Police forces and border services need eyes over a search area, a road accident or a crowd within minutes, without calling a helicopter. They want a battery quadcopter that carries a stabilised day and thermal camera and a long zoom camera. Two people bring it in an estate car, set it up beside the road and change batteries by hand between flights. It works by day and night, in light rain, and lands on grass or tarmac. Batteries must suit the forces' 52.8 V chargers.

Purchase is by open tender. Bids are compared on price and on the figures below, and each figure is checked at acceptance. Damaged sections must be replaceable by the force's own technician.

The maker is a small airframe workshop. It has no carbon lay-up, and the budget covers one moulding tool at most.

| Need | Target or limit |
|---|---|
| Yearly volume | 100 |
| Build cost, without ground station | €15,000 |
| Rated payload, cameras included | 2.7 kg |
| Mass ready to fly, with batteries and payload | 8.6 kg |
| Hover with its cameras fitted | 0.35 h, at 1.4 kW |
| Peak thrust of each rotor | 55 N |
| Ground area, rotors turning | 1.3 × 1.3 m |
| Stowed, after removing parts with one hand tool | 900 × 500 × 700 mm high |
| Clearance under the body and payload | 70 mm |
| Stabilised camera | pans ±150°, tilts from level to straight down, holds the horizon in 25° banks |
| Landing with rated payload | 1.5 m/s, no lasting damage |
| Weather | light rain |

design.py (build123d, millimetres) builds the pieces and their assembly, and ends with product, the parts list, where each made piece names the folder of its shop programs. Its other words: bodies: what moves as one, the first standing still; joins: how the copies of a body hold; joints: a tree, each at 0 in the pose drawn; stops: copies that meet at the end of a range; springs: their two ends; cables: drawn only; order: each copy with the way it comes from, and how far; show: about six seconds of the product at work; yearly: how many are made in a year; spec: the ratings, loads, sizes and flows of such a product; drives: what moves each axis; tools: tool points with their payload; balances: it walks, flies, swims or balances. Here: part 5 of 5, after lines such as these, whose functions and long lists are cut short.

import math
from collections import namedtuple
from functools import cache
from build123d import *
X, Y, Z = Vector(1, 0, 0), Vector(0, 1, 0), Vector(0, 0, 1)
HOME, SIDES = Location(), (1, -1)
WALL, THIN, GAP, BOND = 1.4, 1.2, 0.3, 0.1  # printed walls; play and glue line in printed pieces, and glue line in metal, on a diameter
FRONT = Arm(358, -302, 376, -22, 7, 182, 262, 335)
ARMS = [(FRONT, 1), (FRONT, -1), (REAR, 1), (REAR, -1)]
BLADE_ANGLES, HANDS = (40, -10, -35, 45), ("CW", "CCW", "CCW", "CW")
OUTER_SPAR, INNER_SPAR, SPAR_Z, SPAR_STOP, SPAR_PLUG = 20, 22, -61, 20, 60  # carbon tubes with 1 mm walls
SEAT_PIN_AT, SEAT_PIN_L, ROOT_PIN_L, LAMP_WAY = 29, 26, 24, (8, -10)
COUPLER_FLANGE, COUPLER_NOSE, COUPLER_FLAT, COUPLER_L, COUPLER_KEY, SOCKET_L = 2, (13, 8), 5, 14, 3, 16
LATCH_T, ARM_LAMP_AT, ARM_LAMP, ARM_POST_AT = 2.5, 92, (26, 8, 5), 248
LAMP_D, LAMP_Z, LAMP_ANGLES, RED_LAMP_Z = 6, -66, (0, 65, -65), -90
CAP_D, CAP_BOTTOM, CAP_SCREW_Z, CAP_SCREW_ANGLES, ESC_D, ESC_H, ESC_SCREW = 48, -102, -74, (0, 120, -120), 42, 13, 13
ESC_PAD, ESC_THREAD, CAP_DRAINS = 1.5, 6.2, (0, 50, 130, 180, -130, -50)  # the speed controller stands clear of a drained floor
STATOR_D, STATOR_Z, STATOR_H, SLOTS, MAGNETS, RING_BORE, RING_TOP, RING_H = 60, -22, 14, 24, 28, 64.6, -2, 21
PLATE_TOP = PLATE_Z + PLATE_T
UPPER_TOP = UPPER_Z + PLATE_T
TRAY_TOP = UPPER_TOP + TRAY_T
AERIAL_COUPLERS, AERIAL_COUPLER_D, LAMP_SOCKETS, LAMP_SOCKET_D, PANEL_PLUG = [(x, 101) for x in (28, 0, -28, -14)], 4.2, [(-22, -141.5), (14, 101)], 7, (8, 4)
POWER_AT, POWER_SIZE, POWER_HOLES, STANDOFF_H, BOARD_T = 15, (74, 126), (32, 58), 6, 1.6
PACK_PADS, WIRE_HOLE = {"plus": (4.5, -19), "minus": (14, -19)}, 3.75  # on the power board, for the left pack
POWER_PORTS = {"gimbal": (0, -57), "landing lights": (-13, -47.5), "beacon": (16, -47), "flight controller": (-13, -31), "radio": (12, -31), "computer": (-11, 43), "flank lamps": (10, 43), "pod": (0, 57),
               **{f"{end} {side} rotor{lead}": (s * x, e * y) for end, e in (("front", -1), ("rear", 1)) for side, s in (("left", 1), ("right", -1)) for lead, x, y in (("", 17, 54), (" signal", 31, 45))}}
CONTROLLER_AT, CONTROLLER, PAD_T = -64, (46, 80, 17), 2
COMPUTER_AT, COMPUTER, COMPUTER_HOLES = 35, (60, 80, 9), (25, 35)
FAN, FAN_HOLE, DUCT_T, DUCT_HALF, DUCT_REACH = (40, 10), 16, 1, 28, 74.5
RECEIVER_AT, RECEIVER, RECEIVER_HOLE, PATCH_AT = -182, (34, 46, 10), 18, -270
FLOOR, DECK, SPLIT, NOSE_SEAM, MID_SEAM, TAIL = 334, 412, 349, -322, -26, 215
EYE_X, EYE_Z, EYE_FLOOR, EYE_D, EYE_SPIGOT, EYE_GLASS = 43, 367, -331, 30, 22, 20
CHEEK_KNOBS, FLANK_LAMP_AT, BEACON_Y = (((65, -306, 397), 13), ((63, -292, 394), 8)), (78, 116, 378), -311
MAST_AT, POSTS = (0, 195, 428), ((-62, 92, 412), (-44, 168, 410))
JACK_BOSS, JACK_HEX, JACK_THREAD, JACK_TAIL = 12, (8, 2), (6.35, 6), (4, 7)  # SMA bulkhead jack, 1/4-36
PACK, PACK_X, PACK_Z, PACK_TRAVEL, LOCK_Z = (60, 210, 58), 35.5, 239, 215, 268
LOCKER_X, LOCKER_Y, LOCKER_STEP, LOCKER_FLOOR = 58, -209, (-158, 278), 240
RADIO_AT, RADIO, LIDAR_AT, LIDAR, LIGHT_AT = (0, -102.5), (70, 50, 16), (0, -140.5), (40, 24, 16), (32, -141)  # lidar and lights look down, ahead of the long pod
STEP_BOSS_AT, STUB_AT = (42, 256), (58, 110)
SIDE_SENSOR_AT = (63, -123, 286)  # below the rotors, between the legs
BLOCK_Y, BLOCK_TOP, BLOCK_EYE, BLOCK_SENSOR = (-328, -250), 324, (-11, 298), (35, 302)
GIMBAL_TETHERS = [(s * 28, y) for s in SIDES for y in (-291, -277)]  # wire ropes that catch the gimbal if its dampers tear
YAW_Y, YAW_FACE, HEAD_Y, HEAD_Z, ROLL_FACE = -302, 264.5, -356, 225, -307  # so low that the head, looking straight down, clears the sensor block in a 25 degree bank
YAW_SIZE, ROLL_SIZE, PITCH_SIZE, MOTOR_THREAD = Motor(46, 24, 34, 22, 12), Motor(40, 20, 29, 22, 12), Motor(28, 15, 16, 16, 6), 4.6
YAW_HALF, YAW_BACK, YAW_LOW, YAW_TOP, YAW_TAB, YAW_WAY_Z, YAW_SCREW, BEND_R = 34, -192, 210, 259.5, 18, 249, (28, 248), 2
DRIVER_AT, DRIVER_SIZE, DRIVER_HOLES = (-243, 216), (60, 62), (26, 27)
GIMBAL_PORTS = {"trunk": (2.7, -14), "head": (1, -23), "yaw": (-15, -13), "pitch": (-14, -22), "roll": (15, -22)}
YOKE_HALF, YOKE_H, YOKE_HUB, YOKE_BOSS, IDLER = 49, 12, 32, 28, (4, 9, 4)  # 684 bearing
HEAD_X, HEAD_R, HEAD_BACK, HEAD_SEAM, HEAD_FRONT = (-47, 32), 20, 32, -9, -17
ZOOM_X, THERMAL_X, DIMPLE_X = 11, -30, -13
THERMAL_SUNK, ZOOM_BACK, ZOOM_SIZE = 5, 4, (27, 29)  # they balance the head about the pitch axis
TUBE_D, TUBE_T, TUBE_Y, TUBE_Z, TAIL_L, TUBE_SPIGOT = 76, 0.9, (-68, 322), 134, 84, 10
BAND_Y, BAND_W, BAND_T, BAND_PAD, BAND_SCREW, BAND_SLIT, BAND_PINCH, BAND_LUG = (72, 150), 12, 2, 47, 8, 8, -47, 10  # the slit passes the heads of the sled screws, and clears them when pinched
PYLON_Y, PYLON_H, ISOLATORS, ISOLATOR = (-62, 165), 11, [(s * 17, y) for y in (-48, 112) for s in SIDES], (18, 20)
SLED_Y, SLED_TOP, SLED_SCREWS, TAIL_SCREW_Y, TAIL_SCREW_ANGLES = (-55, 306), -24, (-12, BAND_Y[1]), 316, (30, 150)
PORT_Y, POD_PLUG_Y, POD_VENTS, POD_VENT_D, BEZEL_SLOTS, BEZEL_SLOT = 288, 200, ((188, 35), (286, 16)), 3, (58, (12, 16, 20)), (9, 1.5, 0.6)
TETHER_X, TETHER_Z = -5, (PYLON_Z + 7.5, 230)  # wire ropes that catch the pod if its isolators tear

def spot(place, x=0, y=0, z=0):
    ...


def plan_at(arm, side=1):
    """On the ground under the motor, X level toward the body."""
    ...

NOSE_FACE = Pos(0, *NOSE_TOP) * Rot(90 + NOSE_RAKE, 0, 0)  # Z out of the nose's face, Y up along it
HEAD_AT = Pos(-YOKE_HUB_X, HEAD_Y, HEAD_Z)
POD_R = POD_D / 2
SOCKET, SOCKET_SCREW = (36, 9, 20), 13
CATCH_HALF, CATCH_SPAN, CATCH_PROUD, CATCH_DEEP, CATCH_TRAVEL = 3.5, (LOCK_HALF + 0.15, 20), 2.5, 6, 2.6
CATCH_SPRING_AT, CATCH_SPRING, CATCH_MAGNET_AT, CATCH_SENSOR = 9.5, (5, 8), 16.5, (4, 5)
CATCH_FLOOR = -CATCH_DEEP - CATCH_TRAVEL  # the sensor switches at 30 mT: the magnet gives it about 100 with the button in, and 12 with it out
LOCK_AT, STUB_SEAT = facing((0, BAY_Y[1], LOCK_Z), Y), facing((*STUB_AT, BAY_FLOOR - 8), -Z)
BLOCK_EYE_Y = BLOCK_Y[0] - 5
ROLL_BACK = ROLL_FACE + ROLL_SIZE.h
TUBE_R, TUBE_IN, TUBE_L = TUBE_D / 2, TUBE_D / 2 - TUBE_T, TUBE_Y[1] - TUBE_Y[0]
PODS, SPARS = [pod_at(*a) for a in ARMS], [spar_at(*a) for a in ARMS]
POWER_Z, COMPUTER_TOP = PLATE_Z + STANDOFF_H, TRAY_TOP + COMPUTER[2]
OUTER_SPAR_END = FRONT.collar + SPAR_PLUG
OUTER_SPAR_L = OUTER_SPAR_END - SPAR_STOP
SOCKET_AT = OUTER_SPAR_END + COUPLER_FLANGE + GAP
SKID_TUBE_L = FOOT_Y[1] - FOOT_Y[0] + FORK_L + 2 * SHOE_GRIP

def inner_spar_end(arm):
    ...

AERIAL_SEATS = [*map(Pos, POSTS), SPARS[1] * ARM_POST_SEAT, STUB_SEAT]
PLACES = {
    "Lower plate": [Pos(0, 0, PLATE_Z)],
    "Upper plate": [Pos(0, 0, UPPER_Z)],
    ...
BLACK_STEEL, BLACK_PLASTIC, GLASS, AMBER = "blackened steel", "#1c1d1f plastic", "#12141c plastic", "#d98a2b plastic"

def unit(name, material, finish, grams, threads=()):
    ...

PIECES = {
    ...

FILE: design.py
    "Root bolt": {"bought": "ISO7380 M4x8", "finish": BLACK_STEEL},
    "Lap screw": {"bought": "ISO7380 M3x6", "finish": BLACK_STEEL},
    "Post screw": {"bought": "ISO7380 M4x8", "finish": BLACK_STEEL},
    "Board standoff": {"bought": "STANDOFF M3x6"},
    "Board screw": {"bought": "ISO7380 M3x6", "finish": BLACK_STEEL},
    "Avionics nut": {"bought": "CLINCH M3"},
    "Tray screw": {"bought": "ISO7380 M3x5", "finish": BLACK_STEEL},
    "Sink screw": {"bought": "ISO7380 M3x16", "finish": BLACK_STEEL},
    "Fan screw": {"bought": "TAPPING 2.2x16", "finish": BLACK_STEEL},
    "Receiver screw": {"bought": "ISO7380 M3x6", "finish": BLACK_STEEL},
    "Shell screw": {"bought": "TAPPING 2.9x9.5", "finish": BLACK_STEEL},
    "Bezel screw": {"bought": "TAPPING 2.9x16", "finish": BLACK_STEEL},
    "Hatch insert": {"bought": "INSERT M3x6"},
    "Hatch screw": {"bought": "ISO10642 M3x8", "finish": BLACK_STEEL},
    "Mast nut": {"bought": "ISO4035 M6x0.75"},
    "Large insert": {"bought": "INSERT M4x8"},
    "Bar screw": {"bought": "TAPPING 2.9x9.5", "finish": BLACK_STEEL},
    "Camera screw": {"bought": "ISO4762 M2x6", "finish": BLACK_STEEL},
    "Arm insert": {"bought": "INSERT M3x6"},
    "Collar screw": {"bought": "ISO7380 M3x8", "finish": BLACK_STEEL},
    "Clamp screw": {"bought": "ISO7380 M3x14", "finish": BLACK_STEEL},
    "Motor screw with thread lock": {"bought": "ISO7380 M4x8", "finish": BLACK_STEEL},
    "Bearing outer ring": {"bought": "BEARING 688"},
    "Bearing inner ring": {"bought": "BEARING 688"},
    "Shaft clip": {"bought": "DIN6799 6"},
    "Hub screw": {"bought": "ISO4762 M3x30", "finish": BLACK_STEEL},
    "Controller screw": {"bought": "ISO7380 M2.5x8", "finish": BLACK_STEEL},
    "Cap screw": {"bought": "TAPPING 2.2x6.5", "finish": BLACK_STEEL},
    "Hanger screw": {"bought": "ISO7380 M4x16", "finish": BLACK_STEEL},
    "Leg bolt": {"bought": "ISO7380 M4x30", "finish": BLACK_STEEL},
    "Knee bolt": {"bought": "ISO7380 M4x35", "finish": BLACK_STEEL},
    "Leg nut": {"bought": "ISO10511 M4"},
    "Foot bolt": {"bought": "ISO7380 M4x20", "finish": BLACK_STEEL},
    "Skid screw": {"bought": "TAPPING 2.9x9.5", "finish": "stainless steel"},
    "Bay insert": {"bought": "INSERT M3x6"},
    "Bay screw": {"bought": "ISO7380 M3x14", "finish": BLACK_STEEL},
    "Door insert": {"bought": "INSERT M3x6"},
    "Door screw": {"bought": "ISO7380 M3x6", "finish": BLACK_STEEL},
    "Catch magnet": {"bought": "MAGNET 3x1"},
    "Socket screw": {"bought": "ISO7380 M3x6", "finish": BLACK_STEEL},
    "Lock spring washer": {**unit("crest-to-crest wave spring 8 x 5, free 2.8, 15 N at 1.7", "spring steel", BLACK_STEEL, 0.1), "flexible": True},
    "Unit screw": {"bought": "ISO7380 M3x5", "finish": BLACK_STEEL},
    "Damper screw": {"bought": "ISO7380 M3x6", "finish": BLACK_STEEL},
    "Block screw": {"bought": "TAPPING 2.9x9.5", "finish": BLACK_STEEL},
    "Gimbal screw": {"bought": "ISO7380 M2.5x6", "finish": BLACK_STEEL},
    "Cover screw": {"bought": "TAPPING 2.9x9.5", "finish": BLACK_STEEL},
    "Driver screw": {"bought": "TAPPING 2.2x6.5", "finish": BLACK_STEEL},
    "Head screw": {"bought": "TAPPING 2.2x6.5", "finish": BLACK_STEEL},
    "Face screw": {"bought": "TAPPING 2.2x9.5", "finish": BLACK_STEEL},
    "Idler outer ring": {"bought": "BEARING 684"},
    "Idler inner ring": {"bought": "BEARING 684"},
    "Idler screw": {"bought": "ISO7380 M2.5x6", "finish": BLACK_STEEL},
    "Window seal": {"bought": "ORING 38x1.5"},
    "Sealing washer": {"bought": "NYLON M2"},
    "Ring screw": {"bought": "ISO4762 M2x6", "finish": BLACK_STEEL},
    "Tube screw": {"bought": "TAPPING 2.9x9.5", "finish": BLACK_STEEL},
    "Sled screw": {"bought": "ISO7380 M3x6", "finish": BLACK_STEEL},
    "Pinch screw": {"bought": "ISO4762 M4x20", "finish": BLACK_STEEL},
    "Band screw": {"bought": "ISO7380 M3x8", "finish": BLACK_STEEL},
    "Isolator screw": {"bought": "ISO7380 M4x10", "finish": BLACK_STEEL},
}


def of(name, *numbers):
    """The names of a piece's copies: those with these numbers, or all."""
    return [f"{name}-{k}" for k in numbers or range(1, len(PLACES[name]) + 1)]


def all_of(*names):
    return [copy for name in names for copy in of(name)]


def share(name, k, parts=4):
    """The copies that belong to one of several like units."""
    count = len(PLACES[name]) // parts
    return of(name)[k * count:(k + 1) * count]


def shares(k, *names):
    return [copy for name in names for copy in share(name, k)]


def of_arm(name, k):
    return of(f"{'Front' if k < 2 else 'Rear'} {name}", k % 2 + 1)


def fitting_of(k):
    return of(f"{'Front' if k < 2 else 'Rear'} {'right' if k % 2 else 'left'} root fitting")


def propeller_of(k):
    return of(f"Propeller {HANDS[k]}", k // 2 + 1)


def xyz(vector):
    return [round(v, 4) + 0 for v in Vector(vector)]


# ---------------------------------------------------------------- what moves

ROTOR_NAMES = [f"{end} {side} rotor" for end in ("front", "rear") for side in ("left", "right")]
PACK_NAMES = ["left battery", "right battery"]
BODIES = {
    "airframe": of("Lower plate"),
    **{name: shares(k, "Motor bell", "Magnet ring", "Motor shaft", "Bearing inner ring", "Shaft shim", "Shaft clip", "Propeller hub", "Hub cap", "Hub screw") + propeller_of(k)
       for k, name in enumerate(ROTOR_NAMES)},
    "yaw frame": all_of("Yaw bracket", "Yaw motor rotor", "Yaw cover", "Gimbal board", "Driver screw", "Cover screw", "Roll motor stator", "Trim weight") + of("Gimbal screw")[4:12] + of("Large cable bush", 1, 2, 3),
    "roll frame": all_of("Roll yoke", "Roll motor rotor", "Pitch motor stator", "Idler pin", "Idler screw", "Idler inner ring") + of("Gimbal screw")[12:20] + of("Large cable bush", 4) + of("Cable bush", 1),
    "camera head": all_of("Head body", "Head face", "Head side plate", "Head screw", "Face screw", "Pitch motor rotor", "Idler outer ring", "Zoom lens ring", "Zoom window", "Zoom camera",
                          "Thermal lens barrel", "Thermal window", "Thermal camera", "Head cover", "Heat block", "Gap pad") + of("Gimbal screw")[20:] + of("Cable bush", 2),
    "battery lock": of("Battery lock"),
    "lock catch": all_of("Lock catch", "Catch magnet"),
    **{name: of("Battery", k + 1) for k, name in enumerate(PACK_NAMES)},
}
JOINTS = [
    *({"name": name, "type": "hinge", "on": "airframe", "moves": name, "at": xyz(pod.position), "axis": xyz(Z if hand == "CCW" else -Z)} for name, pod, hand in zip(ROTOR_NAMES, PODS, HANDS)),
    # The gimbal's ranges are its motors' travel; within them the controller keeps the head off the sensor block and the equipment bay.
    {"name": "gimbal yaw", "type": "hinge", "on": "airframe", "moves": "yaw frame", "at": [0, YAW_Y, YAW_FACE], "axis": xyz(Z), "range": [-170, 170]},
    {"name": "gimbal roll", "type": "hinge", "on": "yaw frame", "moves": "roll frame", "at": [0, ROLL_FACE, HEAD_Z], "axis": xyz(Y), "range": [-45, 45]},
    {"name": "gimbal pitch", "type": "hinge", "on": "roll frame", "moves": "camera head", "at": [0, HEAD_Y, HEAD_Z], "axis": xyz(X), "range": [-125, 125]},
    {"name": "lock catch", "type": "slide", "on": "airframe", "moves": "lock catch", "at": xyz(spot(LOCK_AT, 0, CATCH_SPRING_AT)), "axis": xyz(-Y), "range": [0, CATCH_TRAVEL]},
    {"name": "battery lock", "type": "hinge", "on": "airframe", "moves": "battery lock", "at": xyz(LOCK_AT.position), "axis": xyz(Y), "range": [0, 90], "after": {"lock catch": CATCH_TRAVEL},
     "holds_by": all_of("Lock spring washer", "Battery lock")},
    *({"name": name, "type": "slide", "on": "airframe", "moves": name, "at": xyz(place.position), "axis": xyz(Y), "range": [0, PACK_TRAVEL], "comes_out": True,
       "after": {"lock catch": CATCH_TRAVEL, "battery lock": 90}} for name, place in zip(PACK_NAMES, PLACES["Battery"])),
]
STOPS = [*({"joint": "battery lock", "at": angle, "between": all_of("Battery lock", "Battery bay")} for angle in (0, 90)),
         {"joint": "lock catch", "at": 0, "between": all_of("Lock catch", "Battery lock")}, {"joint": "lock catch", "at": CATCH_TRAVEL, "between": all_of("Lock catch", "Battery bay")}]
SPRINGS = [{"copy": "Catch spring-1", "from": ["airframe", xyz(spot(LOCK_AT, 0, CATCH_SPRING_AT, CATCH_FLOOR))], "to": ["lock catch", xyz(spot(LOCK_AT, 0, CATCH_SPRING_AT, CATCH_FLOOR + CATCH_SPRING[1]))]}]
ROTOR_RPM = 6300
DRIVES = [
    *({"joint": name, "by": shares(k, "Motor stator", "Magnet ring"), "rated": 0.98, "peak": 1.5, "speed": 6 * ROTOR_RPM, "brake": False} for k, name in enumerate(ROTOR_NAMES)),
    *({"joint": f"gimbal {axis.lower()}", "by": all_of(f"{axis} motor stator", f"{axis} motor rotor"), "rated": rated, "peak": peak, "speed": 180, "brake": False}
      for axis, rated, peak in (("Yaw", 0.15, 0.3), ("Roll", 0.08, 0.15), ("Pitch", 0.03, 0.06))),
]


# ---------------------------------------------------------------- what holds

def joined(how, hosts, *guests):
    """Each guest to the one host, or to the host of its own rank."""
    return [[copy, hosts[k * len(hosts) // len(group)], how] for group in guests for k, copy in enumerate(group)]


def arm_joins(k):
    seat, inner_spar, outer_spar, inserts = of_arm("motor seat", k), of_arm("inner spar", k), of_arm("outer spar", k), share("Arm insert", k)
    return [
        *joined("glue", inner_spar, fitting_of(k), of_arm("inner arm", k)),
        *joined("clamp", inner_spar, share("Spar clamp", k)),
        *joined("glue", outer_spar, seat, of_arm("outer arm", k), shares(k, "Arm plug", "Spar key")),
        *joined("glue", fitting_of(k) + seat, shares(k, "Root pin", "Seat pin")),
        *joined("glue", of_arm("inner arm", k) + of_arm("outer arm", k), share("Key pin", k), share("Box pin", k)),
        *joined("glue", share("Box pin", k)[:1], share("Arm socket", k)),  # the socket goes in dry, so that no glue comes into the bore
        *joined("press", of_arm("inner arm", k) + of_arm("outer arm", k), inserts),
        *joined("glue", of_arm("outer arm", k), share("Arm lamp", k)),
        *joined("glue", seat, share("Motor drum", k), pod_lamps(k)),
    ]


def pod_lamps(k):
    return of("Amber lamp")[3 * k:3 * k + 3]


WEBS = all_of("Side web", "Left nose web", "Right nose web")
WEB_NUTS = [of("Web nut")[a:b] for a, b in ((0, 5), (5, 10), (10, 12), (12, 14))]
# Every socket screw without a lock nut is set in medium thread lock.
JOINS = [
    *joined("press", of("Lower plate"), of("Board standoff"), of("Web nut")[14:]),
    *joined("press", of("Upper plate"), of("Avionics nut")[:10]),
    *joined("press", of("Avionics tray"), of("Avionics nut")[10:]),
    *joined("glue", of("Lower plate"), WEBS),
    *([nut, web, "press"] for web, nuts in zip(WEBS, WEB_NUTS) for nut in nuts),
    *joined("glue", of("Upper plate"), of("RTK antenna", 1), all_of("Aerial coupler", "Lamp socket")),
    *joined("glue", of("Avionics tray"), of("Foam pad")),
    *joined("glue", of("Foam pad"), of("Flight controller")),
    *joined("press", of("Front upper shell"), of("Hatch insert")[:4], of("Large insert", 1)),
    *joined("glue", of("Front upper shell"), of("Beacon")),
    *joined("press", of("Rear upper shell"), of("Hatch insert")[4:]),
    *joined("glue", of("Rear upper shell"), of("Louvre"), of("Radome"), of("RTK antenna", 2), of("Amber lamp", 13, 14), of("Aerial jack", 1, 2)),
    *joined("glue", of("Nose bezel"), of("Nose lens ring"), of("Nose range sensor")),
    *joined("glue", of("Nose lens ring"), of("Nose lens window")),
    *(join for k in range(4) for join in arm_joins(k)),
    *joined("glue", of("Front inner arm", 2), of("Aerial jack", 3)),
    *joined("glue", of("Motor base"), of("Bearing outer ring"), of("Motor stator")),
    *joined("press", of("Motor shaft"), of("Motor bell")),
    *joined("press", of("Motor shaft"), of("Bearing inner ring")),  # a push fit on the ground shaft; shims, bell and clip hold the rings endwise
    *joined("snap", of("Motor shaft"), of("Shaft clip")),
    *joined("glue", of("Motor bell"), of("Magnet ring")),
    *joined("glue", of("Pod cap"), of("Red lamp")),
    *joined("glue", of("Leg bridge"), of("Bridge hanger")),
    *joined("glue", of("Bridge hanger"), of("Stop pin")),
    *joined("glue", of("Skid bracket", 1, 3, 2, 4), of("Skid pin")),

    *joined("glue", of("Skid tube"), of("Skid beam"), of("Skid bracket", 1, 3, 2, 4)),
    *joined("press", of("Skid tube"), of("Skid cap", 1, 3, 2, 4)),
    *joined("press", of("Battery bay"), of("Bay insert")[:6], of("Large insert")[1:]),
    *joined("glue", of("Battery bay"), of("Aerial jack", 4), of("Catch sensor")),
    *joined("glue", of("Lock catch"), of("Catch magnet")),
    *joined("press", of("Equipment bay"), of("Bay insert")[6:], of("Door insert")),
    *joined("glue", of("Equipment bay"), of("Range sensor", 1, 2)),
    *joined("glue", of("Equipment door"), of("Landing light")),
    *joined("glue", of("Sensor block"), of("Block lens barrel"), of("Range sensor", 3)),
    *joined("glue", of("Block lens barrel"), of("Pilot camera")),
    *joined("press", 3 * of("Yaw bracket") + of("Roll yoke"), of("Large cable bush")),
    *joined("press", all_of("Roll yoke", "Head side plate"), of("Cable bush")),
    *joined("glue", of("Idler pin"), of("Idler inner ring")),  # low-strength retaining compound
    *joined("glue", of("Yaw cover"), of("Trim weight")),
    *joined("glue", of("Head body"), of("Idler outer ring"), of("Head cover")),
    *joined("glue", all_of("Head cover", "Heat block", "Thermal lens barrel"), all_of("Heat block", "Gap pad", "Thermal camera")),  # with glue that conducts heat
    *joined("glue", of("Head face"), all_of("Zoom lens ring", "Thermal lens barrel", "Zoom camera")),
    *joined("glue", all_of("Zoom lens ring", "Thermal lens barrel"), all_of("Zoom window", "Thermal window")),
    *joined("glue", of("Pod tube"), of("Pod bezel"), of("Pod vent"), of("Pod socket")),  # the socket is potted in
    *joined("press", of("Pod tube"), of("Port plug")),
    *joined("clamp", of("Pod tube"), of("Pod band")),
]


# ---------------------------------------------------------------- order of assembly

def axis_of(copy, way=Z):
    name, number = copy.rsplit("-", 1)
    place = PLACES[name][int(number) - 1]
    return spot(place, *way) - place.position


def put(names, way=None, travel=0):
    return [{"put": names, **({"from": xyz(way), "travel": travel} if way else {})}]


def fit(names, travel, way=Z):
    """Each copy comes in along an axis of its own; those that come the same way share a step."""
    steps = {}
    for copy in names:
        steps.setdefault(tuple(xyz(axis_of(copy, way))), []).append(copy)
    return [step for axis, same in steps.items() for step in put(same, axis, travel)]


def lead_in(names, *path):
    return [{"put": names, "path": [xyz(move) for move in path]}]


def group(name, way, travel, *steps):
    """What is built aside, then brought in."""
    return [{"group": name, "steps": sum(steps, [])}, *put([f"@{name}"], way, travel)]


def web_steps(k):
    return group(f"web {k + 1}", Z, 20, put(WEBS[k:k + 1]), fit(WEB_NUTS[k], 8))


def arm_root_steps(k):
    """The root's leads go in with its socket, and are plugged into the power board before the tray closes the frame."""
    outward = axis_of(of_arm("outer spar", k)[0], -Z)
    aerial = fit(of("Aerial jack", 3), 12) + fit(of("Arm post antenna"), 12) if k == 1 else []
    root = group(f"arm root {k + 1}", Z, 60,
                 put(fitting_of(k)), put(of_arm("inner spar", k), outward, 45), put(share("Arm socket", k), outward, 85), fit(share("Root pin", k), 35, Z if k in (1, 2) else -Z),
                 put(of_arm("inner arm", k), outward, 110), fit(share("Box pin", k)[:1], 40), fit(share("Arm insert", k)[:2] + share("Key pin", k)[:1], 10),
                 put(share("Spar clamp", k), outward, 15), aerial)
    return root + fit(share("Root bolt", k, 8) + share("Lap screw", k), 12)


def motor_steps(k):
    bearings, shims = [list(rings) for rings in zip(share("Bearing outer ring", k), share("Bearing inner ring", k))], share("Shaft shim", k)
    bell = group(f"bell {k + 1}", Z, 70, put(share("Motor bell", k)), put(share("Motor shaft", k), Z, 65), put(share("Magnet ring", k), -Z, 60))
    return group(f"motor {k + 1}", Z, 30,
                 put(share("Motor base", k)), put(bearings[0], Z, 10), put(bearings[1], -Z, 10), put(share("Motor stator", k), Z, 30), put(shims[:1], Z, 5),
                 bell, put(shims[1:], -Z, 8), fit(share("Shaft clip", k), 14, -X))


def outer_arm_steps(k):
    inward = axis_of(of_arm("outer spar", k)[0])
    cap = group(f"pod cap {k + 1}", -Z, 20, put(share("Pod cap", k)), put(share("Speed controller", k), Z, 40), fit(share("Controller screw", k), 10), fit(share("Red lamp", k), 8))
    return [
        *put(share("Arm collar", k), -inward, 25),
        *group(f"outer arm {k + 1}", -inward, SPAR_PLUG + 20,
               put(of_arm("motor seat", k)), put(of_arm("outer spar", k), inward, 25), fit(share("Seat pin", k), 35), put(of_arm("outer arm", k), inward, OUTER_SPAR_L + 5),
               fit(share("Box pin", k)[1:], 40), fit(share("Arm insert", k)[2:] + share("Key pin", k)[1:], 10), fit(share("Spar key", k), 25), fit(share("Arm plug", k), 20),
               fit(share("Arm lamp", k), 8), motor_steps(k), fit(share("Motor screw with thread lock", k), 40), put(share("Motor drum", k), Z, 60), fit(pod_lamps(k), 10), cap, fit(share("Cap screw", k), 10)),
        *fit(share("Clamp screw", k), 35), *fit(share("Collar cap", k), 25), *fit(share("Collar screw", k), 18),
    ]


def bridge_steps(end):
    sockets, hangers = all_of("Front leg socket", "Rear left leg socket", "Rear right leg socket")[2 * end:], share("Bridge hanger", end, 2)
    return group(f"leg bridge {end + 1}", -Z, 80,
                 put(of("Leg bridge", end + 1)), put(hangers[:1], X, 115), put(hangers[1:], -X, 115), fit(share("Stop pin", end, 2), 30), put(sockets[:1], X, 60), put(sockets[1:2], -X, 60),
                 fit(share("Leg bolt", end, 2), 35), fit(share("Leg nut", end, 3), 10))


def skid_steps(k):
    ends = [(k + 1, -Y), (k + 3, Y)]
    on_ends = lambda name, travel: [step for number, way in ends for step in put(of(name, number), way, travel)]
    return group(f"skid {k + 1}", -Z, 30,
                 put(of("Skid tube", k + 1)), put(of("Skid beam", k + 1), Y, SKID_TUBE_L), on_ends("Skid sleeve", 110), on_ends("Skid bracket", 50), fit(share("Skid pin", k, 2), 25), on_ends("Skid cap", 30),
                 fit(share("Skid plate", k, 2), 10), fit(share("Skid screw", k, 2), 12))


GIMBAL_SCREWS = [share("Gimbal screw", k, 6) for k in range(6)]  # stator and rotor of yaw, roll and pitch
HEAD_FACE_STEPS = group("head face", -Y, 45,
                        put(of("Head face")), fit(all_of("Zoom lens ring", "Thermal lens barrel"), 10), fit(all_of("Zoom window", "Thermal window"), 15),
                        fit(all_of("Zoom camera", "Thermal camera"), 25, -Z))
HEAD_DRIVE_STEPS = group("pitch drive", X, 15, put(all_of("Pitch motor stator", "Pitch motor rotor")), put(of("Head side plate"), -X, 10), fit(GIMBAL_SCREWS[5] + of("Cable bush", 2), 10))
HEAD_COVER_STEPS = group("head cover", Y, 45, put(of("Head cover")), put(of("Heat block"), -Y, 45), put(of("Gap pad"), -Y, 45))
HEAD_STEPS = group("camera head", -Y, 70,
                   put(of("Head body")), HEAD_COVER_STEPS, put(all_of("Idler outer ring", "Idler inner ring"), -X, 10), fit(of("Idler pin"), 12), HEAD_DRIVE_STEPS, fit(of("Head screw"), 10),
                   HEAD_FACE_STEPS, fit(of("Face screw"), 15))
ROLL_STEPS = group("roll drive", -Y, 20, put(all_of("Roll motor stator", "Roll motor rotor")), put(of("Roll yoke"), -Y, 10), fit(GIMBAL_SCREWS[3] + of("Large cable bush", 4) + of("Cable bush", 1), 10))
YAW_COVER_STEPS = group("yaw cover", Y, 20, put(of("Yaw cover")), put(of("Trim weight"), -Y, 100), lead_in(of("Gimbal board"), Z * -3, Y * -90), fit(of("Driver screw"), 15))
DAMPER_STEPS = group("damper plate", Z, 15, put(of("Damper plate")), fit(of("Gimbal damper"), 10), fit(of("Damper screw")[:4], 10))
GIMBAL_STEPS = group("gimbal", -Z, 60,
                     put(of("Sensor block")), fit(of("Block lens barrel") + of("Range sensor", 3), 16), fit(of("Pilot camera"), 26),
                     put(all_of("Yaw motor stator", "Yaw motor rotor"), -Z, 30), fit(GIMBAL_SCREWS[0], 45), put(of("Yaw bracket"), -Z, 10), fit(GIMBAL_SCREWS[1] + of("Large cable bush", 1), 10),
                     ROLL_STEPS, fit(GIMBAL_SCREWS[2] + of("Large cable bush", 2, 3), 10), YAW_COVER_STEPS, fit(of("Cover screw"), 11),
                     HEAD_STEPS, fit(GIMBAL_SCREWS[4] + of("Idler screw"), 10), DAMPER_STEPS, fit(of("Block screw"), 14))
CAMERA_BAR_STEPS = group("camera bar", Y, 25, put(of("Camera bar")), fit(of("Stereo camera"), 18, -Z), fit(of("Camera screw"), 10))
SLED_STEPS = group("sled", Y, TUBE_L + 30, put(of("Pod sled")), put(all_of("Long zoom camera", "Video encoder"), Z, 10), fit(of("Sled screw"), 20))
POD_BEZEL_STEPS = group("pod bezel", -Y, 40, put(of("Pod bezel")), fit(of("Window seal"), 15), fit(of("Pod window"), 15), fit(of("Pod lens ring"), 15), fit(of("Sealing washer"), 40),
                        fit(of("Ring screw"), 45))
ORDER = sum([
    put(of("Lower plate")), fit(of("Board standoff"), 8, -Z), fit(of("Web nut")[14:], 8), *(web_steps(k) for k in range(4)), fit(of("Web screw")[14:], 12), *(arm_root_steps(k) for k in range(4)),
    put(of("Front lower shell"), -Z, 50), put(of("Rear lower shell"), -Z, 50),
    group("battery bay", -Z, 20, put(of("Battery bay")), fit(of("Bay insert")[:6], 10), fit(of("Large insert")[1:], 12), put(of("Battery socket"), Y, 230), fit(of("Socket screw"), 10),
          fit(of("Aerial jack", 4), 12), lead_in(of("Catch sensor"), Y * -8, Z * 60)),
    group("equipment bay", -Z, 20, put(of("Equipment bay")), fit(of("Bay insert")[6:] + of("Door insert"), 10), fit(of("Range sensor", 1, 2), 14)),
    fit(of("Bay screw"), 20),
    *(bridge_steps(end) for end in range(2)), fit(of("Hanger screw"), 20),
    GIMBAL_STEPS, fit(of("Damper screw")[4:], 15),
    group("upper plate", Z, 30, put(of("Upper plate")), fit(of("Avionics nut")[:10] + all_of("Aerial coupler", "Lamp socket"), 8)),
    fit(of("Root bolt")[16:] + of("Web screw")[:14] + of("Post screw"), 12),
    # The power board goes in through the upper plate's window and takes all its plugs there; the long pod's lead then hangs ready under the battery bay.
    lead_in(of("Power board"), Z * 3, Y * -10, Z * 35), fit(of("Board screw"), 10),
    # The radio's leads are plugged while the door hangs below its opening.
    group("equipment door", -Z, 30, put(of("Equipment door")), put(all_of("Radio", "Lidar"), Z, 10), fit(of("Unit screw"), 10), fit(of("Landing light"), 14)), fit(of("Door screw"), 10),
    group("avionics tray", Z, 30, put(of("Avionics tray")), fit(of("Avionics nut")[10:], 8), put(all_of("Foam pad", "Image computer"), Z, 15), put(all_of("Flight controller", "Heat sink"), Z, 15)),
    fit(of("Tray screw"), 12), put(of("RTK receiver") + of("RTK antenna", 1), Z, 15),
    group("air duct", Z, 35, put(of("Air duct")), fit(of("Fan"), 10), fit(of("Fan screw"), 20)), fit(all_of("Sink screw", "Receiver screw"), 25),
    # The leads of the shells' lamps and aerials are plugged into the upper plate's couplers through the open hatch.
    group("front upper shell", Z, 70, put(of("Front upper shell")), fit(of("Hatch insert")[:4] + of("Large insert", 1), 12), fit(of("Beacon"), 16)),
    group("rear upper shell", Z, 70, put(of("Rear upper shell")), fit(of("Hatch insert")[4:] + of("Aerial jack", 1, 2), 12), fit(all_of("Mast antenna", "Long post antenna", "Short post antenna"), 12),
          fit(of("Mast nut"), 40), fit(of("Louvre"), 8, -Z), fit(of("Amber lamp", 13, 14), 10), fit(of("RTK antenna", 2), 10), fit(of("Radome"), 15)),
    fit(of("Shell screw"), 12),
    group("nose", -Y, 30, put(of("Nose bezel")), fit(all_of("Nose lens ring", "Nose range sensor"), 30), fit(of("Nose lens window"), 20), CAMERA_BAR_STEPS, fit(of("Bar screw"), 12)),
    fit(of("Bezel screw"), 35),
    fit(of("Hatch gasket"), 10), fit(of("Top hatch"), 15), fit(all_of("Hatch screw", "Wing screw"), 15),
    fit(of("Leg collar"), 35, -Z), *(put(of("Strut", k + 1), axis_of(collar, -Z), 45) for k, collar in enumerate(of("Leg collar"))), fit(of("Knee bolt"), 40), fit(of("Leg nut")[8:], 10),
    *(skid_steps(k) for k in range(2)), fit(of("Foot bolt"), 25),
    *(outer_arm_steps(k) for k in range(4)),
    fit(of("Belly antenna"), 12), put(of("Pod isolator"), -Z, 15),
    group("pylon", -Z, 20, put(of("Pod pylon")), put(of("Pod band"), -Z, 10), fit(of("Band screw"), 30)), fit(of("Isolator screw"), 20),
    # The socket's lead is laid along the tube's roof and out of its mouth; the sled passes under it, and it is plugged into the encoder before the tail goes on.
    group("long pod", Y, TUBE_L, put(of("Pod tube")), fit(of("Pod socket"), 10), SLED_STEPS, POD_BEZEL_STEPS, fit(of("Pod tail"), 20), fit(of("Tube screw"), 12), fit(all_of("Port plug", "Pod vent"), 8)),
    fit(of("Pinch screw"), 25),
    put(of("Battery"), Y, PACK_TRAVEL), fit(of("Catch spring"), 12), group("lock catch", Y, 12, put(of("Lock catch")), fit(of("Catch magnet"), 5, -Z)),
    fit(of("Battery lock"), 10), fit(of("Lock spring washer"), 12), fit(of("Lock screw"), 20),
    fit(of("Propeller hub"), 15), fit(all_of("Propeller CW", "Propeller CCW"), 15), fit(of("Hub cap"), 15), fit(of("Hub screw"), 40),
], [])


# ---------------------------------------------------------------- wiring
# Each lead ends in a keyed plug or on its pad and is tied to the frame; only the leads themselves are drawn

RED_WIRE, BLACK_WIRE, SIGNAL_WIRE, PHASE_WIRE = "#b3261e rubber", "black rubber", "#2b2d31 rubber", "#c9a227 rubber"


def cable(d, finish, *way):
    """Straight runs between corners, bent at 3.3 diameters. A name among the corners is the body that carries those after it."""
    body, bodies, corners = "airframe", [], []
    for item in way:
        if isinstance(item, str):
            body = item
        else:
            bodies.append(body)
            corners.append(Vector(item))
    runs = [(b - a).normalized() for a, b in zip(corners, corners[1:])]
    through = [[bodies[0], corners[0], runs[0]]]
    for body, corner, before, after in zip(bodies[1:], corners[1:], runs, runs[1:]):
        reach = 3.3 * d * math.tan(math.radians(before.get_angle(after)) / 2)
        through += [[body, corner - before * reach, before], [body, corner + after * reach, after]] if reach > 0.3 else [[body, corner, after]]
    through.append([bodies[-1], corners[-1], runs[-1]])
    return {"d": d, "finish": finish, "through": [[body, xyz(point), xyz(run)] for body, point, run in through]}


def power_port(name, dx=0, rise=12):
    """The two corners by which a lead leaves a plug of the power board."""
    x, y = POWER_PORTS[name]
    return [(x + dx, POWER_AT + y, POWER_Z + BOARD_T + z) for z in (0, rise)]


def gimbal_port(name, z, dx=0):
    x, y = GIMBAL_PORTS[name]
    return [(x + dx, DRIVER_AT[0] + y, height) for height in (DRIVER_AT[1] + BOARD_T, z)]


def controller_port(x, end, dx=0, z=400):
    """Out of a socket in the flight controller's top; end is -1 in front."""
    return [(x + dx, CONTROLLER_AT + 30 * end, height) for height in (TRAY_TOP + PAD_T + CONTROLLER[2] - 4, z)]


def computer_port(x, d):
    """Out of the image computer's front, and down through the tray."""
    y, z = COMPUTER_AT - COMPUTER[1] / 2, TRAY_TOP + 5
    return [(x, y, z), (x, y - 3.5 * d - 2, z)]


def radio_port(x, y):
    return (RADIO_AT[0] + x, RADIO_AT[1] + y, LOCKER_FLOOR + THIN + RADIO[2])


def from_radio(x, row, z):
    """Up from the radio's rear (0) or front (1) row of sockets, between the braces of the lower plate's window."""
    start = radio_port(x, (-2, -21)[row])
    return [start, *([(x, start[1], 275), (x, -132, 300), (x, -132, z)] if row else [(x, start[1], z)])]


def over_plate(at, z):
    """Down into a coupler in the upper plate."""
    return [(*at, z), (*at, UPPER_TOP + PANEL_PLUG[0])]


def under_plate(at, z=360):
    return [(*at, z), (*at, UPPER_TOP - PANEL_PLUG[1])]


def arm_cables(k):
    """The outer arm's leads end in its plug and the root's start at its socket; in both, the power pair passes below the dowels and the signal lead above."""
    (arm, side), pod, spar, lamp = ARMS[k], PODS[k], SPARS[k], PLACES["Arm lamp"][k]
    end, name, top = (-1 if arm is FRONT else 1), ROTOR_NAMES[k], CAP_BOTTOM + THIN + ESC_PAD + ESC_H
    plug_x, plug_y = POWER_PORTS[name]
    outer = lambda x, y, z: [spot(pod, x, -y, top), spot(spar, -x, y, z), spot(spar, OUTER_SPAR_END - COUPLER_L, y, z)]
    inner = lambda y, z: [spot(spar, x, y, z) for x in (SOCKET_AT + SOCKET_L, inner_spar_end(arm) + 16)]
    to_plug = lambda dx: [(plug_x + dx, POWER_AT + plug_y + end * run, POWER_Z + BOARD_T + 2.5) for run in (40, 0)]
    turned_pod = lambda angle: pod * Rot(0, 0, angle)
    poles = ((RED_WIRE, 1), (BLACK_WIRE, -1))
    return [
        *(cable(3.2, finish, *outer(-4, 3.6 * s, -3.6)) for finish, s in poles), cable(2.2, SIGNAL_WIRE, *outer(2, 3.2, 3.2)),
        *(cable(3.2, finish, *inner(2.2 * s, -3.6), *to_plug(2.5 * s * end)) for finish, s in poles), cable(2.2, SIGNAL_WIRE, *inner(0, 3.2), *power_port(f"{name} signal", 0, 14)[::-1]),
        *(cable(2.4, PHASE_WIRE, *(spot(turned_pod(105), r, y, z) for r, z in ((7, top), (7, -72), (26, -58), (26, STATOR_Z - 3)))) for y in (-2.5, 0, 2.5)),
        *(cable(1.2, SIGNAL_WIRE, *(spot(turned_pod(a), r, 0, z) for r, z in ((POD_R - 5, LAMP_Z), (16, LAMP_Z), (16, top - 6)))) for a in LAMP_ANGLES),
        cable(1.2, SIGNAL_WIRE, spot(pod, CAP_D / 2 - 2.5, 1.5, RED_LAMP_Z), spot(pod, 13, 1.5, RED_LAMP_Z)),
        cable(1.2, SIGNAL_WIRE, lamp.position, spot(lamp, 0, 0, -4.6), spot(spar, 66, 9, -10.5), spot(spar, 40, *LAMP_WAY), spot(spar, 10, *LAMP_WAY), spot(pod, -10, -LAMP_WAY[0], top)),
    ]


def pack_cables(side):
    top, data_x = LOCK_Z + SOCKET[2] / 2, side * (PACK_X + 7)
    ends = ((RED_WIRE, "plus", -5), (BLACK_WIRE, "minus", 5))
    power = [cable(4, finish, (side * (PACK_X + dx - 8), -64, top), (side * (PACK_X + dx - 8), -64, 312), (side * x, POWER_AT + y, 312), (side * x, POWER_AT + y, POWER_Z))
             for finish, pole, dx in ends for x, y in [PACK_PADS[pole]]]
    return power + [cable(1.6, SIGNAL_WIRE, (data_x, -66, top), (data_x, -66, 310), (side * 25, -66, 326), (side * 25, -66, 366), (side * 20, -14, 366), (side * 20, -14, 403),
                          *controller_port(14, 1, side * 3, 403)[::-1])]


def lamp_and_sensor_cables(side):
    sensor, flank, light, (socket_x, socket_y) = Vector(SIDE_SENSOR_AT), Vector(FLANK_LAMP_AT), (side * LIGHT_AT[0], LIGHT_AT[1]), LAMP_SOCKETS[1]
    return [
        cable(2.2, SIGNAL_WIRE, (side * EYE_X, NOSE_SEAM + 9, EYE_Z), (side * EYE_X, -302, EYE_Z), (side * EYE_X, -272, 377), (side * 28, -210, 378), (side * 28, COMPUTER_AT - COMPUTER[1] / 2, 378)),
        cable(1.4, SIGNAL_WIRE, (side * (sensor.X - 12), sensor.Y, sensor.Z), (side * 45, sensor.Y, sensor.Z), (side * 45, sensor.Y, 305), (side * 23, -120, 326), (side * 23, -120, 398),
              *controller_port(side * 14, -1, side * 3, 398)[::-1]),
        cable(1.4, SIGNAL_WIRE, (side * (flank.X - 5), flank.Y, flank.Z), (side * 60, flank.Y, flank.Z), (side * 40, 112, 396), *over_plate((socket_x + side, socket_y), 396)),
        cable(1.6, SIGNAL_WIRE, (*light, LOCKER_FLOOR + 10), (*light, 285), (side * 27, -127, 322), (side * 27, -127, 357), *power_port("landing lights", side * 0.8, 11)[::-1]),
    ]


def aerial_cables(k, start, *end):
    """A coaxial lead aft along a side web to its coupler, and the aerial's own lead from there."""
    x = math.copysign(36 - k, start[-1][0])
    return [cable(1.6, BLACK_WIRE, *start, (x, -80, 360), (x, 84, 360), *under_plate(AERIAL_COUPLERS[k])), cable(1.6, BLACK_WIRE, *over_plate(AERIAL_COUPLERS[k], 388)[::-1], *end)]


def tether(d, x, y, half, low, high):
    """A loop of wire rope, crimped shut."""
    return cable(d, "stainless steel", *((x, y + v, z) for v, z in ((0.5, high), (half, high), (half, low), (-half, low), (-half, high), (-0.5, high))))


RECEIVER_Z = UPPER_TOP + 7
HEAD_SIDE, THERMAL_SIDE = spot(HEAD_AT, ZOOM_X + ZOOM_SIZE[0] / 2).X, spot(HEAD_AT, THERMAL_X + 10.5).X
YOKE_SIDE = spot(HEAD_AT, YOKE_HALF).X
POD_SOCKET_TOP, ENCODER_TOP = TUBE_Z + TUBE_R + 21, TUBE_Z + SLED_TOP + 14
# Rails.
#   52.8 V on full packs, 26 A in hover and 92 A at peak: two packs in parallel, 12 AWG to the power board, 14 AWG and an XT30 plug from there to each arm's socket (23 A at peak).
#     Each pack has its own fuse and precharge, and blocks charge from the other until both are within 0.5 V. Two surge clamps hold the bus under 75 V up to 48 A; all behind them is rated 75 V or more.
#   12 V, 8 A, main: converter on the power board; image computer (2 A fuse), long pod (1.25 A), landing lights (0.75 A, switched by the flight controller), beacon and flank lamps (0.5 A each).
#   12 V, 5.6 A, gimbal: second converter, which shuts down on a short and tries again; gimbal board, 3.7 A at full drive, by a trunk that bears 6 A.
#     The radio draws on both 12 V rails through diodes and a 1.25 A fuse: a short on either leaves it running.
#   5 V, 3 A: third converter; flight controller, which feeds RTK receiver, lidar, range sensors and catch sensor. The image computer feeds the fan and the stereo and pilot cameras.
#   5 V, 1 A and 3.3 V on the gimbal board: head cameras, encoders and its processor.
# Drivers and inputs.
#   Rotor motors: the speed controller in each pod cap, three phase wires, no encoder and no brake. Each has a PWM line of its own from the flight controller, and the rotors' CAN bus
#     as a second way; both come by the signal lead in the spar. It also feeds its pod's and its arm's lamps.
#   Payloads: the gimbal and the long pod are on a second CAN bus, which no speed controller shares.
#   Packs: one SMBus lead each to the flight controller, for cell voltages, current, charge and temperature. The catch sensor's lead joins them there.
#   Radio: commands go straight to the flight controller by a lead of their own; video goes to the image computer.
#   Gimbal motors: one three-phase bridge each on the gimbal board; one six-core lead each carries the phases and the encoder.
#   Head cameras: one coaxial bundle, with a micro-coaxial plug at the head, through the pitch and roll shafts to the gimbal board; the trunk goes on through the yaw shaft, pin to pin.
#   Video: one twisted pair from the gimbal and one from the long pod pass over the power board to the image computer.
#   Failsafe: on loss of the link the aircraft hovers, then flies home and lands; on low charge or the loss of a pack it lands. The rotors keep running until it has landed.
#   Stop: only the pilot's deliberate, held motor stop cuts the drives in flight; on the ground each pack's button cuts its output. It does not arm with the catch in or a pack missing.
CABLES = [
    *(lead for side in SIDES for lead in pack_cables(side) + lamp_and_sensor_cables(side)),
    *(lead for k in range(4) for lead in arm_cables(k)),
    # avionics
    cable(2.4, SIGNAL_WIRE, *power_port("flight controller", 0, 53), *controller_port(-14, 1, 1, 401)[::-1]),
    cable(2.4, SIGNAL_WIRE, *power_port("computer", 0, 13), (-14.5, -15.4, 360.6), *computer_port(-14.5, 2.4)[::-1]),
    cable(1.2, SIGNAL_WIRE, *((12, y, z) for y, z in ((COMPUTER_AT - FAN[0] / 2, 400), (-9.5, 400), (-9.5, 380), (COMPUTER_AT - COMPUTER[1] / 2, 380)))),
    cable(1.2, SIGNAL_WIRE, spot(PLACES["Catch sensor"][0], 0, 0, CATCH_SENSOR[1]), (0, 133, LOCK_Z + CATCH_MAGNET_AT), (0, 133, 303), (14, 120, 307), (14, -56, 307), (20, -68, 326), (20, -68, 363),
          (16, -14, 363), (16, -14, 400), *controller_port(14, 1)[::-1]),
    cable(1.6, SIGNAL_WIRE, *controller_port(0, 1, 0, 399), (0, -16, 399), (0, -16, 379), (0, COMPUTER_AT - COMPUTER[1] / 2, 379)),
    *(cable(1.2, finish, *controller_port(0, -1, x), (x, RECEIVER_AT, 400), (x, RECEIVER_AT, UPPER_TOP + RECEIVER[2])) for finish, x in ((RED_WIRE, 1), (SIGNAL_WIRE, 2.5), (BLACK_WIRE, 4))),
    cable(1.6, BLACK_WIRE, (8, RECEIVER_AT - 13, RECEIVER_Z), (8, PATCH_AT + 12.5, RECEIVER_Z)),
    *aerial_cables(0, [(12, RECEIVER_AT + 13, RECEIVER_Z), (12, -133, RECEIVER_Z), (12, -133, 360)], (27, 150, 392), (27, 150, 420), (27, 159.5, 420)),
    cable(1.4, SIGNAL_WIRE, spot(NOSE_FACE, 0, -15, -6.5), spot(NOSE_FACE, 0, -15, -24), (-3, -300, 396), *controller_port(0, -1, -3, 396)[::-1]),
    cable(1.6, SIGNAL_WIRE, (*LIDAR_AT, LOCKER_FLOOR + THIN + LIDAR[2]), (*LIDAR_AT, 285), (18, -120, 315), (18, -120, 402), *controller_port(14, -1, -3, 402)[::-1]),
    # lamps in the upper shells
    cable(1.4, SIGNAL_WIRE, (0, BEACON_Y, 404.5), (0, BEACON_Y, 390), *over_plate(LAMP_SOCKETS[0], 390)),
    *(cable(1.4, SIGNAL_WIRE, *power_port(port, 0, 13), *under_plate(at)) for port, at in zip(("beacon", "flank lamps"), LAMP_SOCKETS)),
    # radio and aerials
    cable(2.4, SIGNAL_WIRE, *from_radio(6, 0, 358), *power_port("radio", 0, 10.4)[::-1]),
    cable(2.2, SIGNAL_WIRE, *from_radio(6, 1, 363), (8, -30, 363), (8, -15, 363), *computer_port(8, 2.2)[::-1]),
    cable(1.6, SIGNAL_WIRE, *from_radio(-4, 1, 402), *controller_port(-14, -1, 3, 402)[::-1]),
    *aerial_cables(1, from_radio(-4, 0, 360), (0, MAST_AT[1], 386), (0, MAST_AT[1], MAST_AT[2] - 8)),
    *(lead for k, x, post in zip((2, 3), (-12, -8), POSTS) for lead in aerial_cables(k, from_radio(x, 0, 360), (*post[:2], 388), (*post[:2], post[2] - JACK_TAIL[1]))),
    cable(1.2, BLACK_WIRE, spot(AERIAL_SEATS[2], 0, 0, -JACK_TAIL[1]), spot(SPARS[1], ARM_POST_AT, 0, 13.6), spot(SPARS[1], ARM_POST_AT + 1, 14, 12),
          *(spot(plan_at(FRONT, -1), FRONT.root + s, 16, SPLIT + 1.4) for s in (-3, 34)), (-52, -103, 356), (-30, -103, 356), *from_radio(-9, 1, 356)[::-1]),
    cable(1.4, BLACK_WIRE, *from_radio(0, 0, 352), (-2.2, -60, 352), (-2.2, -60, 320), (-14, -57, 312), (-14, 118, 312), (-2.2, 134, 305),
          (-2.2, 134, 230), (34, 134, 231), (44, STUB_AT[1], 233), (STUB_AT[0] - JACK_TAIL[0] / 2, STUB_AT[1], 233)),
    # sensor block and gimbal
    *(tether(1, x, (y + v) / 2, (v - y) / 2, BLOCK_TOP - 6, PLATE_TOP + 3) for (x, y), (_, v) in zip(GIMBAL_TETHERS[::2], GIMBAL_TETHERS[1::2])),
    cable(2, SIGNAL_WIRE, (BLOCK_EYE[0], BLOCK_EYE_Y + 4, BLOCK_EYE[1] + 5.5), (BLOCK_EYE[0], -312, BLOCK_EYE[1] + 7), (-8, -280, BLOCK_EYE[1] + 9), (-8, -280, 364), (-8, -14, 364), *computer_port(-8, 2)[::-1]),
    cable(1.4, SIGNAL_WIRE, (BLOCK_SENSOR[0], BLOCK_Y[0] + 10, BLOCK_SENSOR[1]), (BLOCK_SENSOR[0], -304, BLOCK_SENSOR[1] + 1), (8, -278, 308), (8, -278, 360), (8, -226, 360), (8, -226, 394), (14, -150, 402),
          *controller_port(14, -1, 0, 404)[::-1]),
    *(cable(d, finish, *power_port("gimbal", x, 11), (x, -292, 358), (x, YAW_Y + y, 312), (x, YAW_Y + y, 298), "yaw frame", (x, YAW_Y + y, YAW_WAY_Z + z), *gimbal_port("trunk", YAW_WAY_Z + z, x)[::-1])
      for d, finish, x, y, z in ((1.5, RED_WIRE, -0.4, -1.8, -1), (1.5, BLACK_WIRE, 0.2, 1.8, 2.6), (1.8, SIGNAL_WIRE, 1.8, 0, 0.8))),
    cable(1.4, SIGNAL_WIRE, (-2, YAW_Y + 9.4, YAW_FACE + YAW_SIZE.h), (-2, YAW_Y + 9.4, 308), (-2, YAW_Y, 308), (-2, YAW_Y, 294), "yaw frame", (-2, YAW_Y, YAW_WAY_Z), (-2, -276, YAW_WAY_Z),
          *gimbal_port("yaw", YAW_WAY_Z)[::-1]),
    cable(1.4, SIGNAL_WIRE, "yaw frame", *gimbal_port("roll", HEAD_Z), (4, -276, HEAD_Z), (4, ROLL_BACK, HEAD_Z)),
    cable(1.4, SIGNAL_WIRE, "yaw frame", *gimbal_port("pitch", HEAD_Z), (-1.6, -276, HEAD_Z), (-1.6, ROLL_BACK, HEAD_Z), "roll frame", (-1.6, ROLL_FACE - 7, HEAD_Z), (YOKE_SIDE - 3, ROLL_FACE - 7, HEAD_Z),
          (YOKE_SIDE - 3, HEAD_Y + PITCH_SIZE.d / 2, HEAD_Z)),
    cable(2, SIGNAL_WIRE, "yaw frame", *gimbal_port("head", HEAD_Z), (1, ROLL_BACK, HEAD_Z), "roll frame", (1, ROLL_FACE - 9, HEAD_Z), (YOKE_SIDE - 19, ROLL_FACE - 9, HEAD_Z - 10),
          (YOKE_SIDE + 10, ROLL_FACE - 24, HEAD_Z - 10), (YOKE_SIDE + 10, HEAD_Y + 0.8, HEAD_Z), (YOKE_SIDE, HEAD_Y + 0.8, HEAD_Z), "camera head", (HEAD_SIDE, HEAD_Y + 0.8, HEAD_Z)),
    cable(1.2, SIGNAL_WIRE, "camera head", (THERMAL_SIDE, HEAD_Y - 3, HEAD_Z + 7), (HEAD_SIDE - ZOOM_SIZE[0], HEAD_Y - 3, HEAD_Z + 7)),
    # long pod
    *(tether(1.5, TETHER_X, y, 17, *TETHER_Z) for _, y in ISOLATORS[::2]),
    cable(3.6, BLACK_WIRE, *power_port("pod", 0, 13), (1, 116, 360), (1, 116, 295), (1, 126, 270), (1, 126, 218), (0, POD_PLUG_Y, 218), (0, POD_PLUG_Y, POD_SOCKET_TOP)),
    cable(3, SIGNAL_WIRE, *((0, y, z) for y, z in ((POD_PLUG_Y, TUBE_Z + TUBE_R - 6), (POD_PLUG_Y, 155), (345, 155), (345, 134), (294, 134), (294, ENCODER_TOP)))),
    cable(2.4, SIGNAL_WIRE, (0, 244, ENCODER_TOP), (0, 244, 140), (0, 92, 140)),
]

PEAK_THRUST = 55  # N a rotor
SPIN = lambda turns: {name: 360 * turns for name in ROTOR_NAMES}

product = {
    "name": "Observation quadcopter drone with gimbal camera",
    "yearly": 100,
    "pieces": PIECES,
    "bodies": BODIES,
    "joins": JOINS,
    "joints": JOINTS,
    "stops": STOPS,
    "springs": SPRINGS,
    "drives": DRIVES,
    # The rated 2.7 kg includes the cameras that are drawn; here all of it hangs on the pylon besides them
    "tools": [{"on": "Zoom lens ring-1", "at": xyz(spot(HEAD_AT, ZOOM_X, HEAD_FRONT)), "payload_kg": 0}, {"on": "Pod pylon-1", "at": [0, sum(BAND_Y) / 2, TUBE_Z], "payload_kg": 2.7}],
    "balances": True,
    "cables": CABLES,
    "order": ORDER,
    "show": [
        {"move": {**SPIN(1), "gimbal pitch": -25}, "seconds": 1, "steady": True},
        {"move": {**SPIN(4), "gimbal yaw": 70, "gimbal pitch": 30}, "seconds": 1.3, "steady": True},
        {"move": {**SPIN(8), "gimbal yaw": -70, "gimbal roll": 25, "gimbal pitch": 45}, "seconds": 1.6, "steady": True},
        {"move": {**SPIN(11), "gimbal yaw": 0, "gimbal roll": -25, "gimbal pitch": 100}, "seconds": 1.2, "steady": True},
        {"move": {**SPIN(13), "gimbal roll": 0, "gimbal pitch": 0}, "seconds": 1, "steady": True},
    ],
    # Rain that comes in with the air is turned down by baffles and drained, and both boards are varnished; the air is not filtered, so there is no IP rating
    "spec": {
        "grams": 8600,
        "volts": 52.8, "watts": 1400, "run_hours": 0.35,  # in hover
        "loads": [{"on": cap, "newtons": PEAK_THRUST, "way": xyz(Z)} for cap in of("Hub cap")],
    },
}
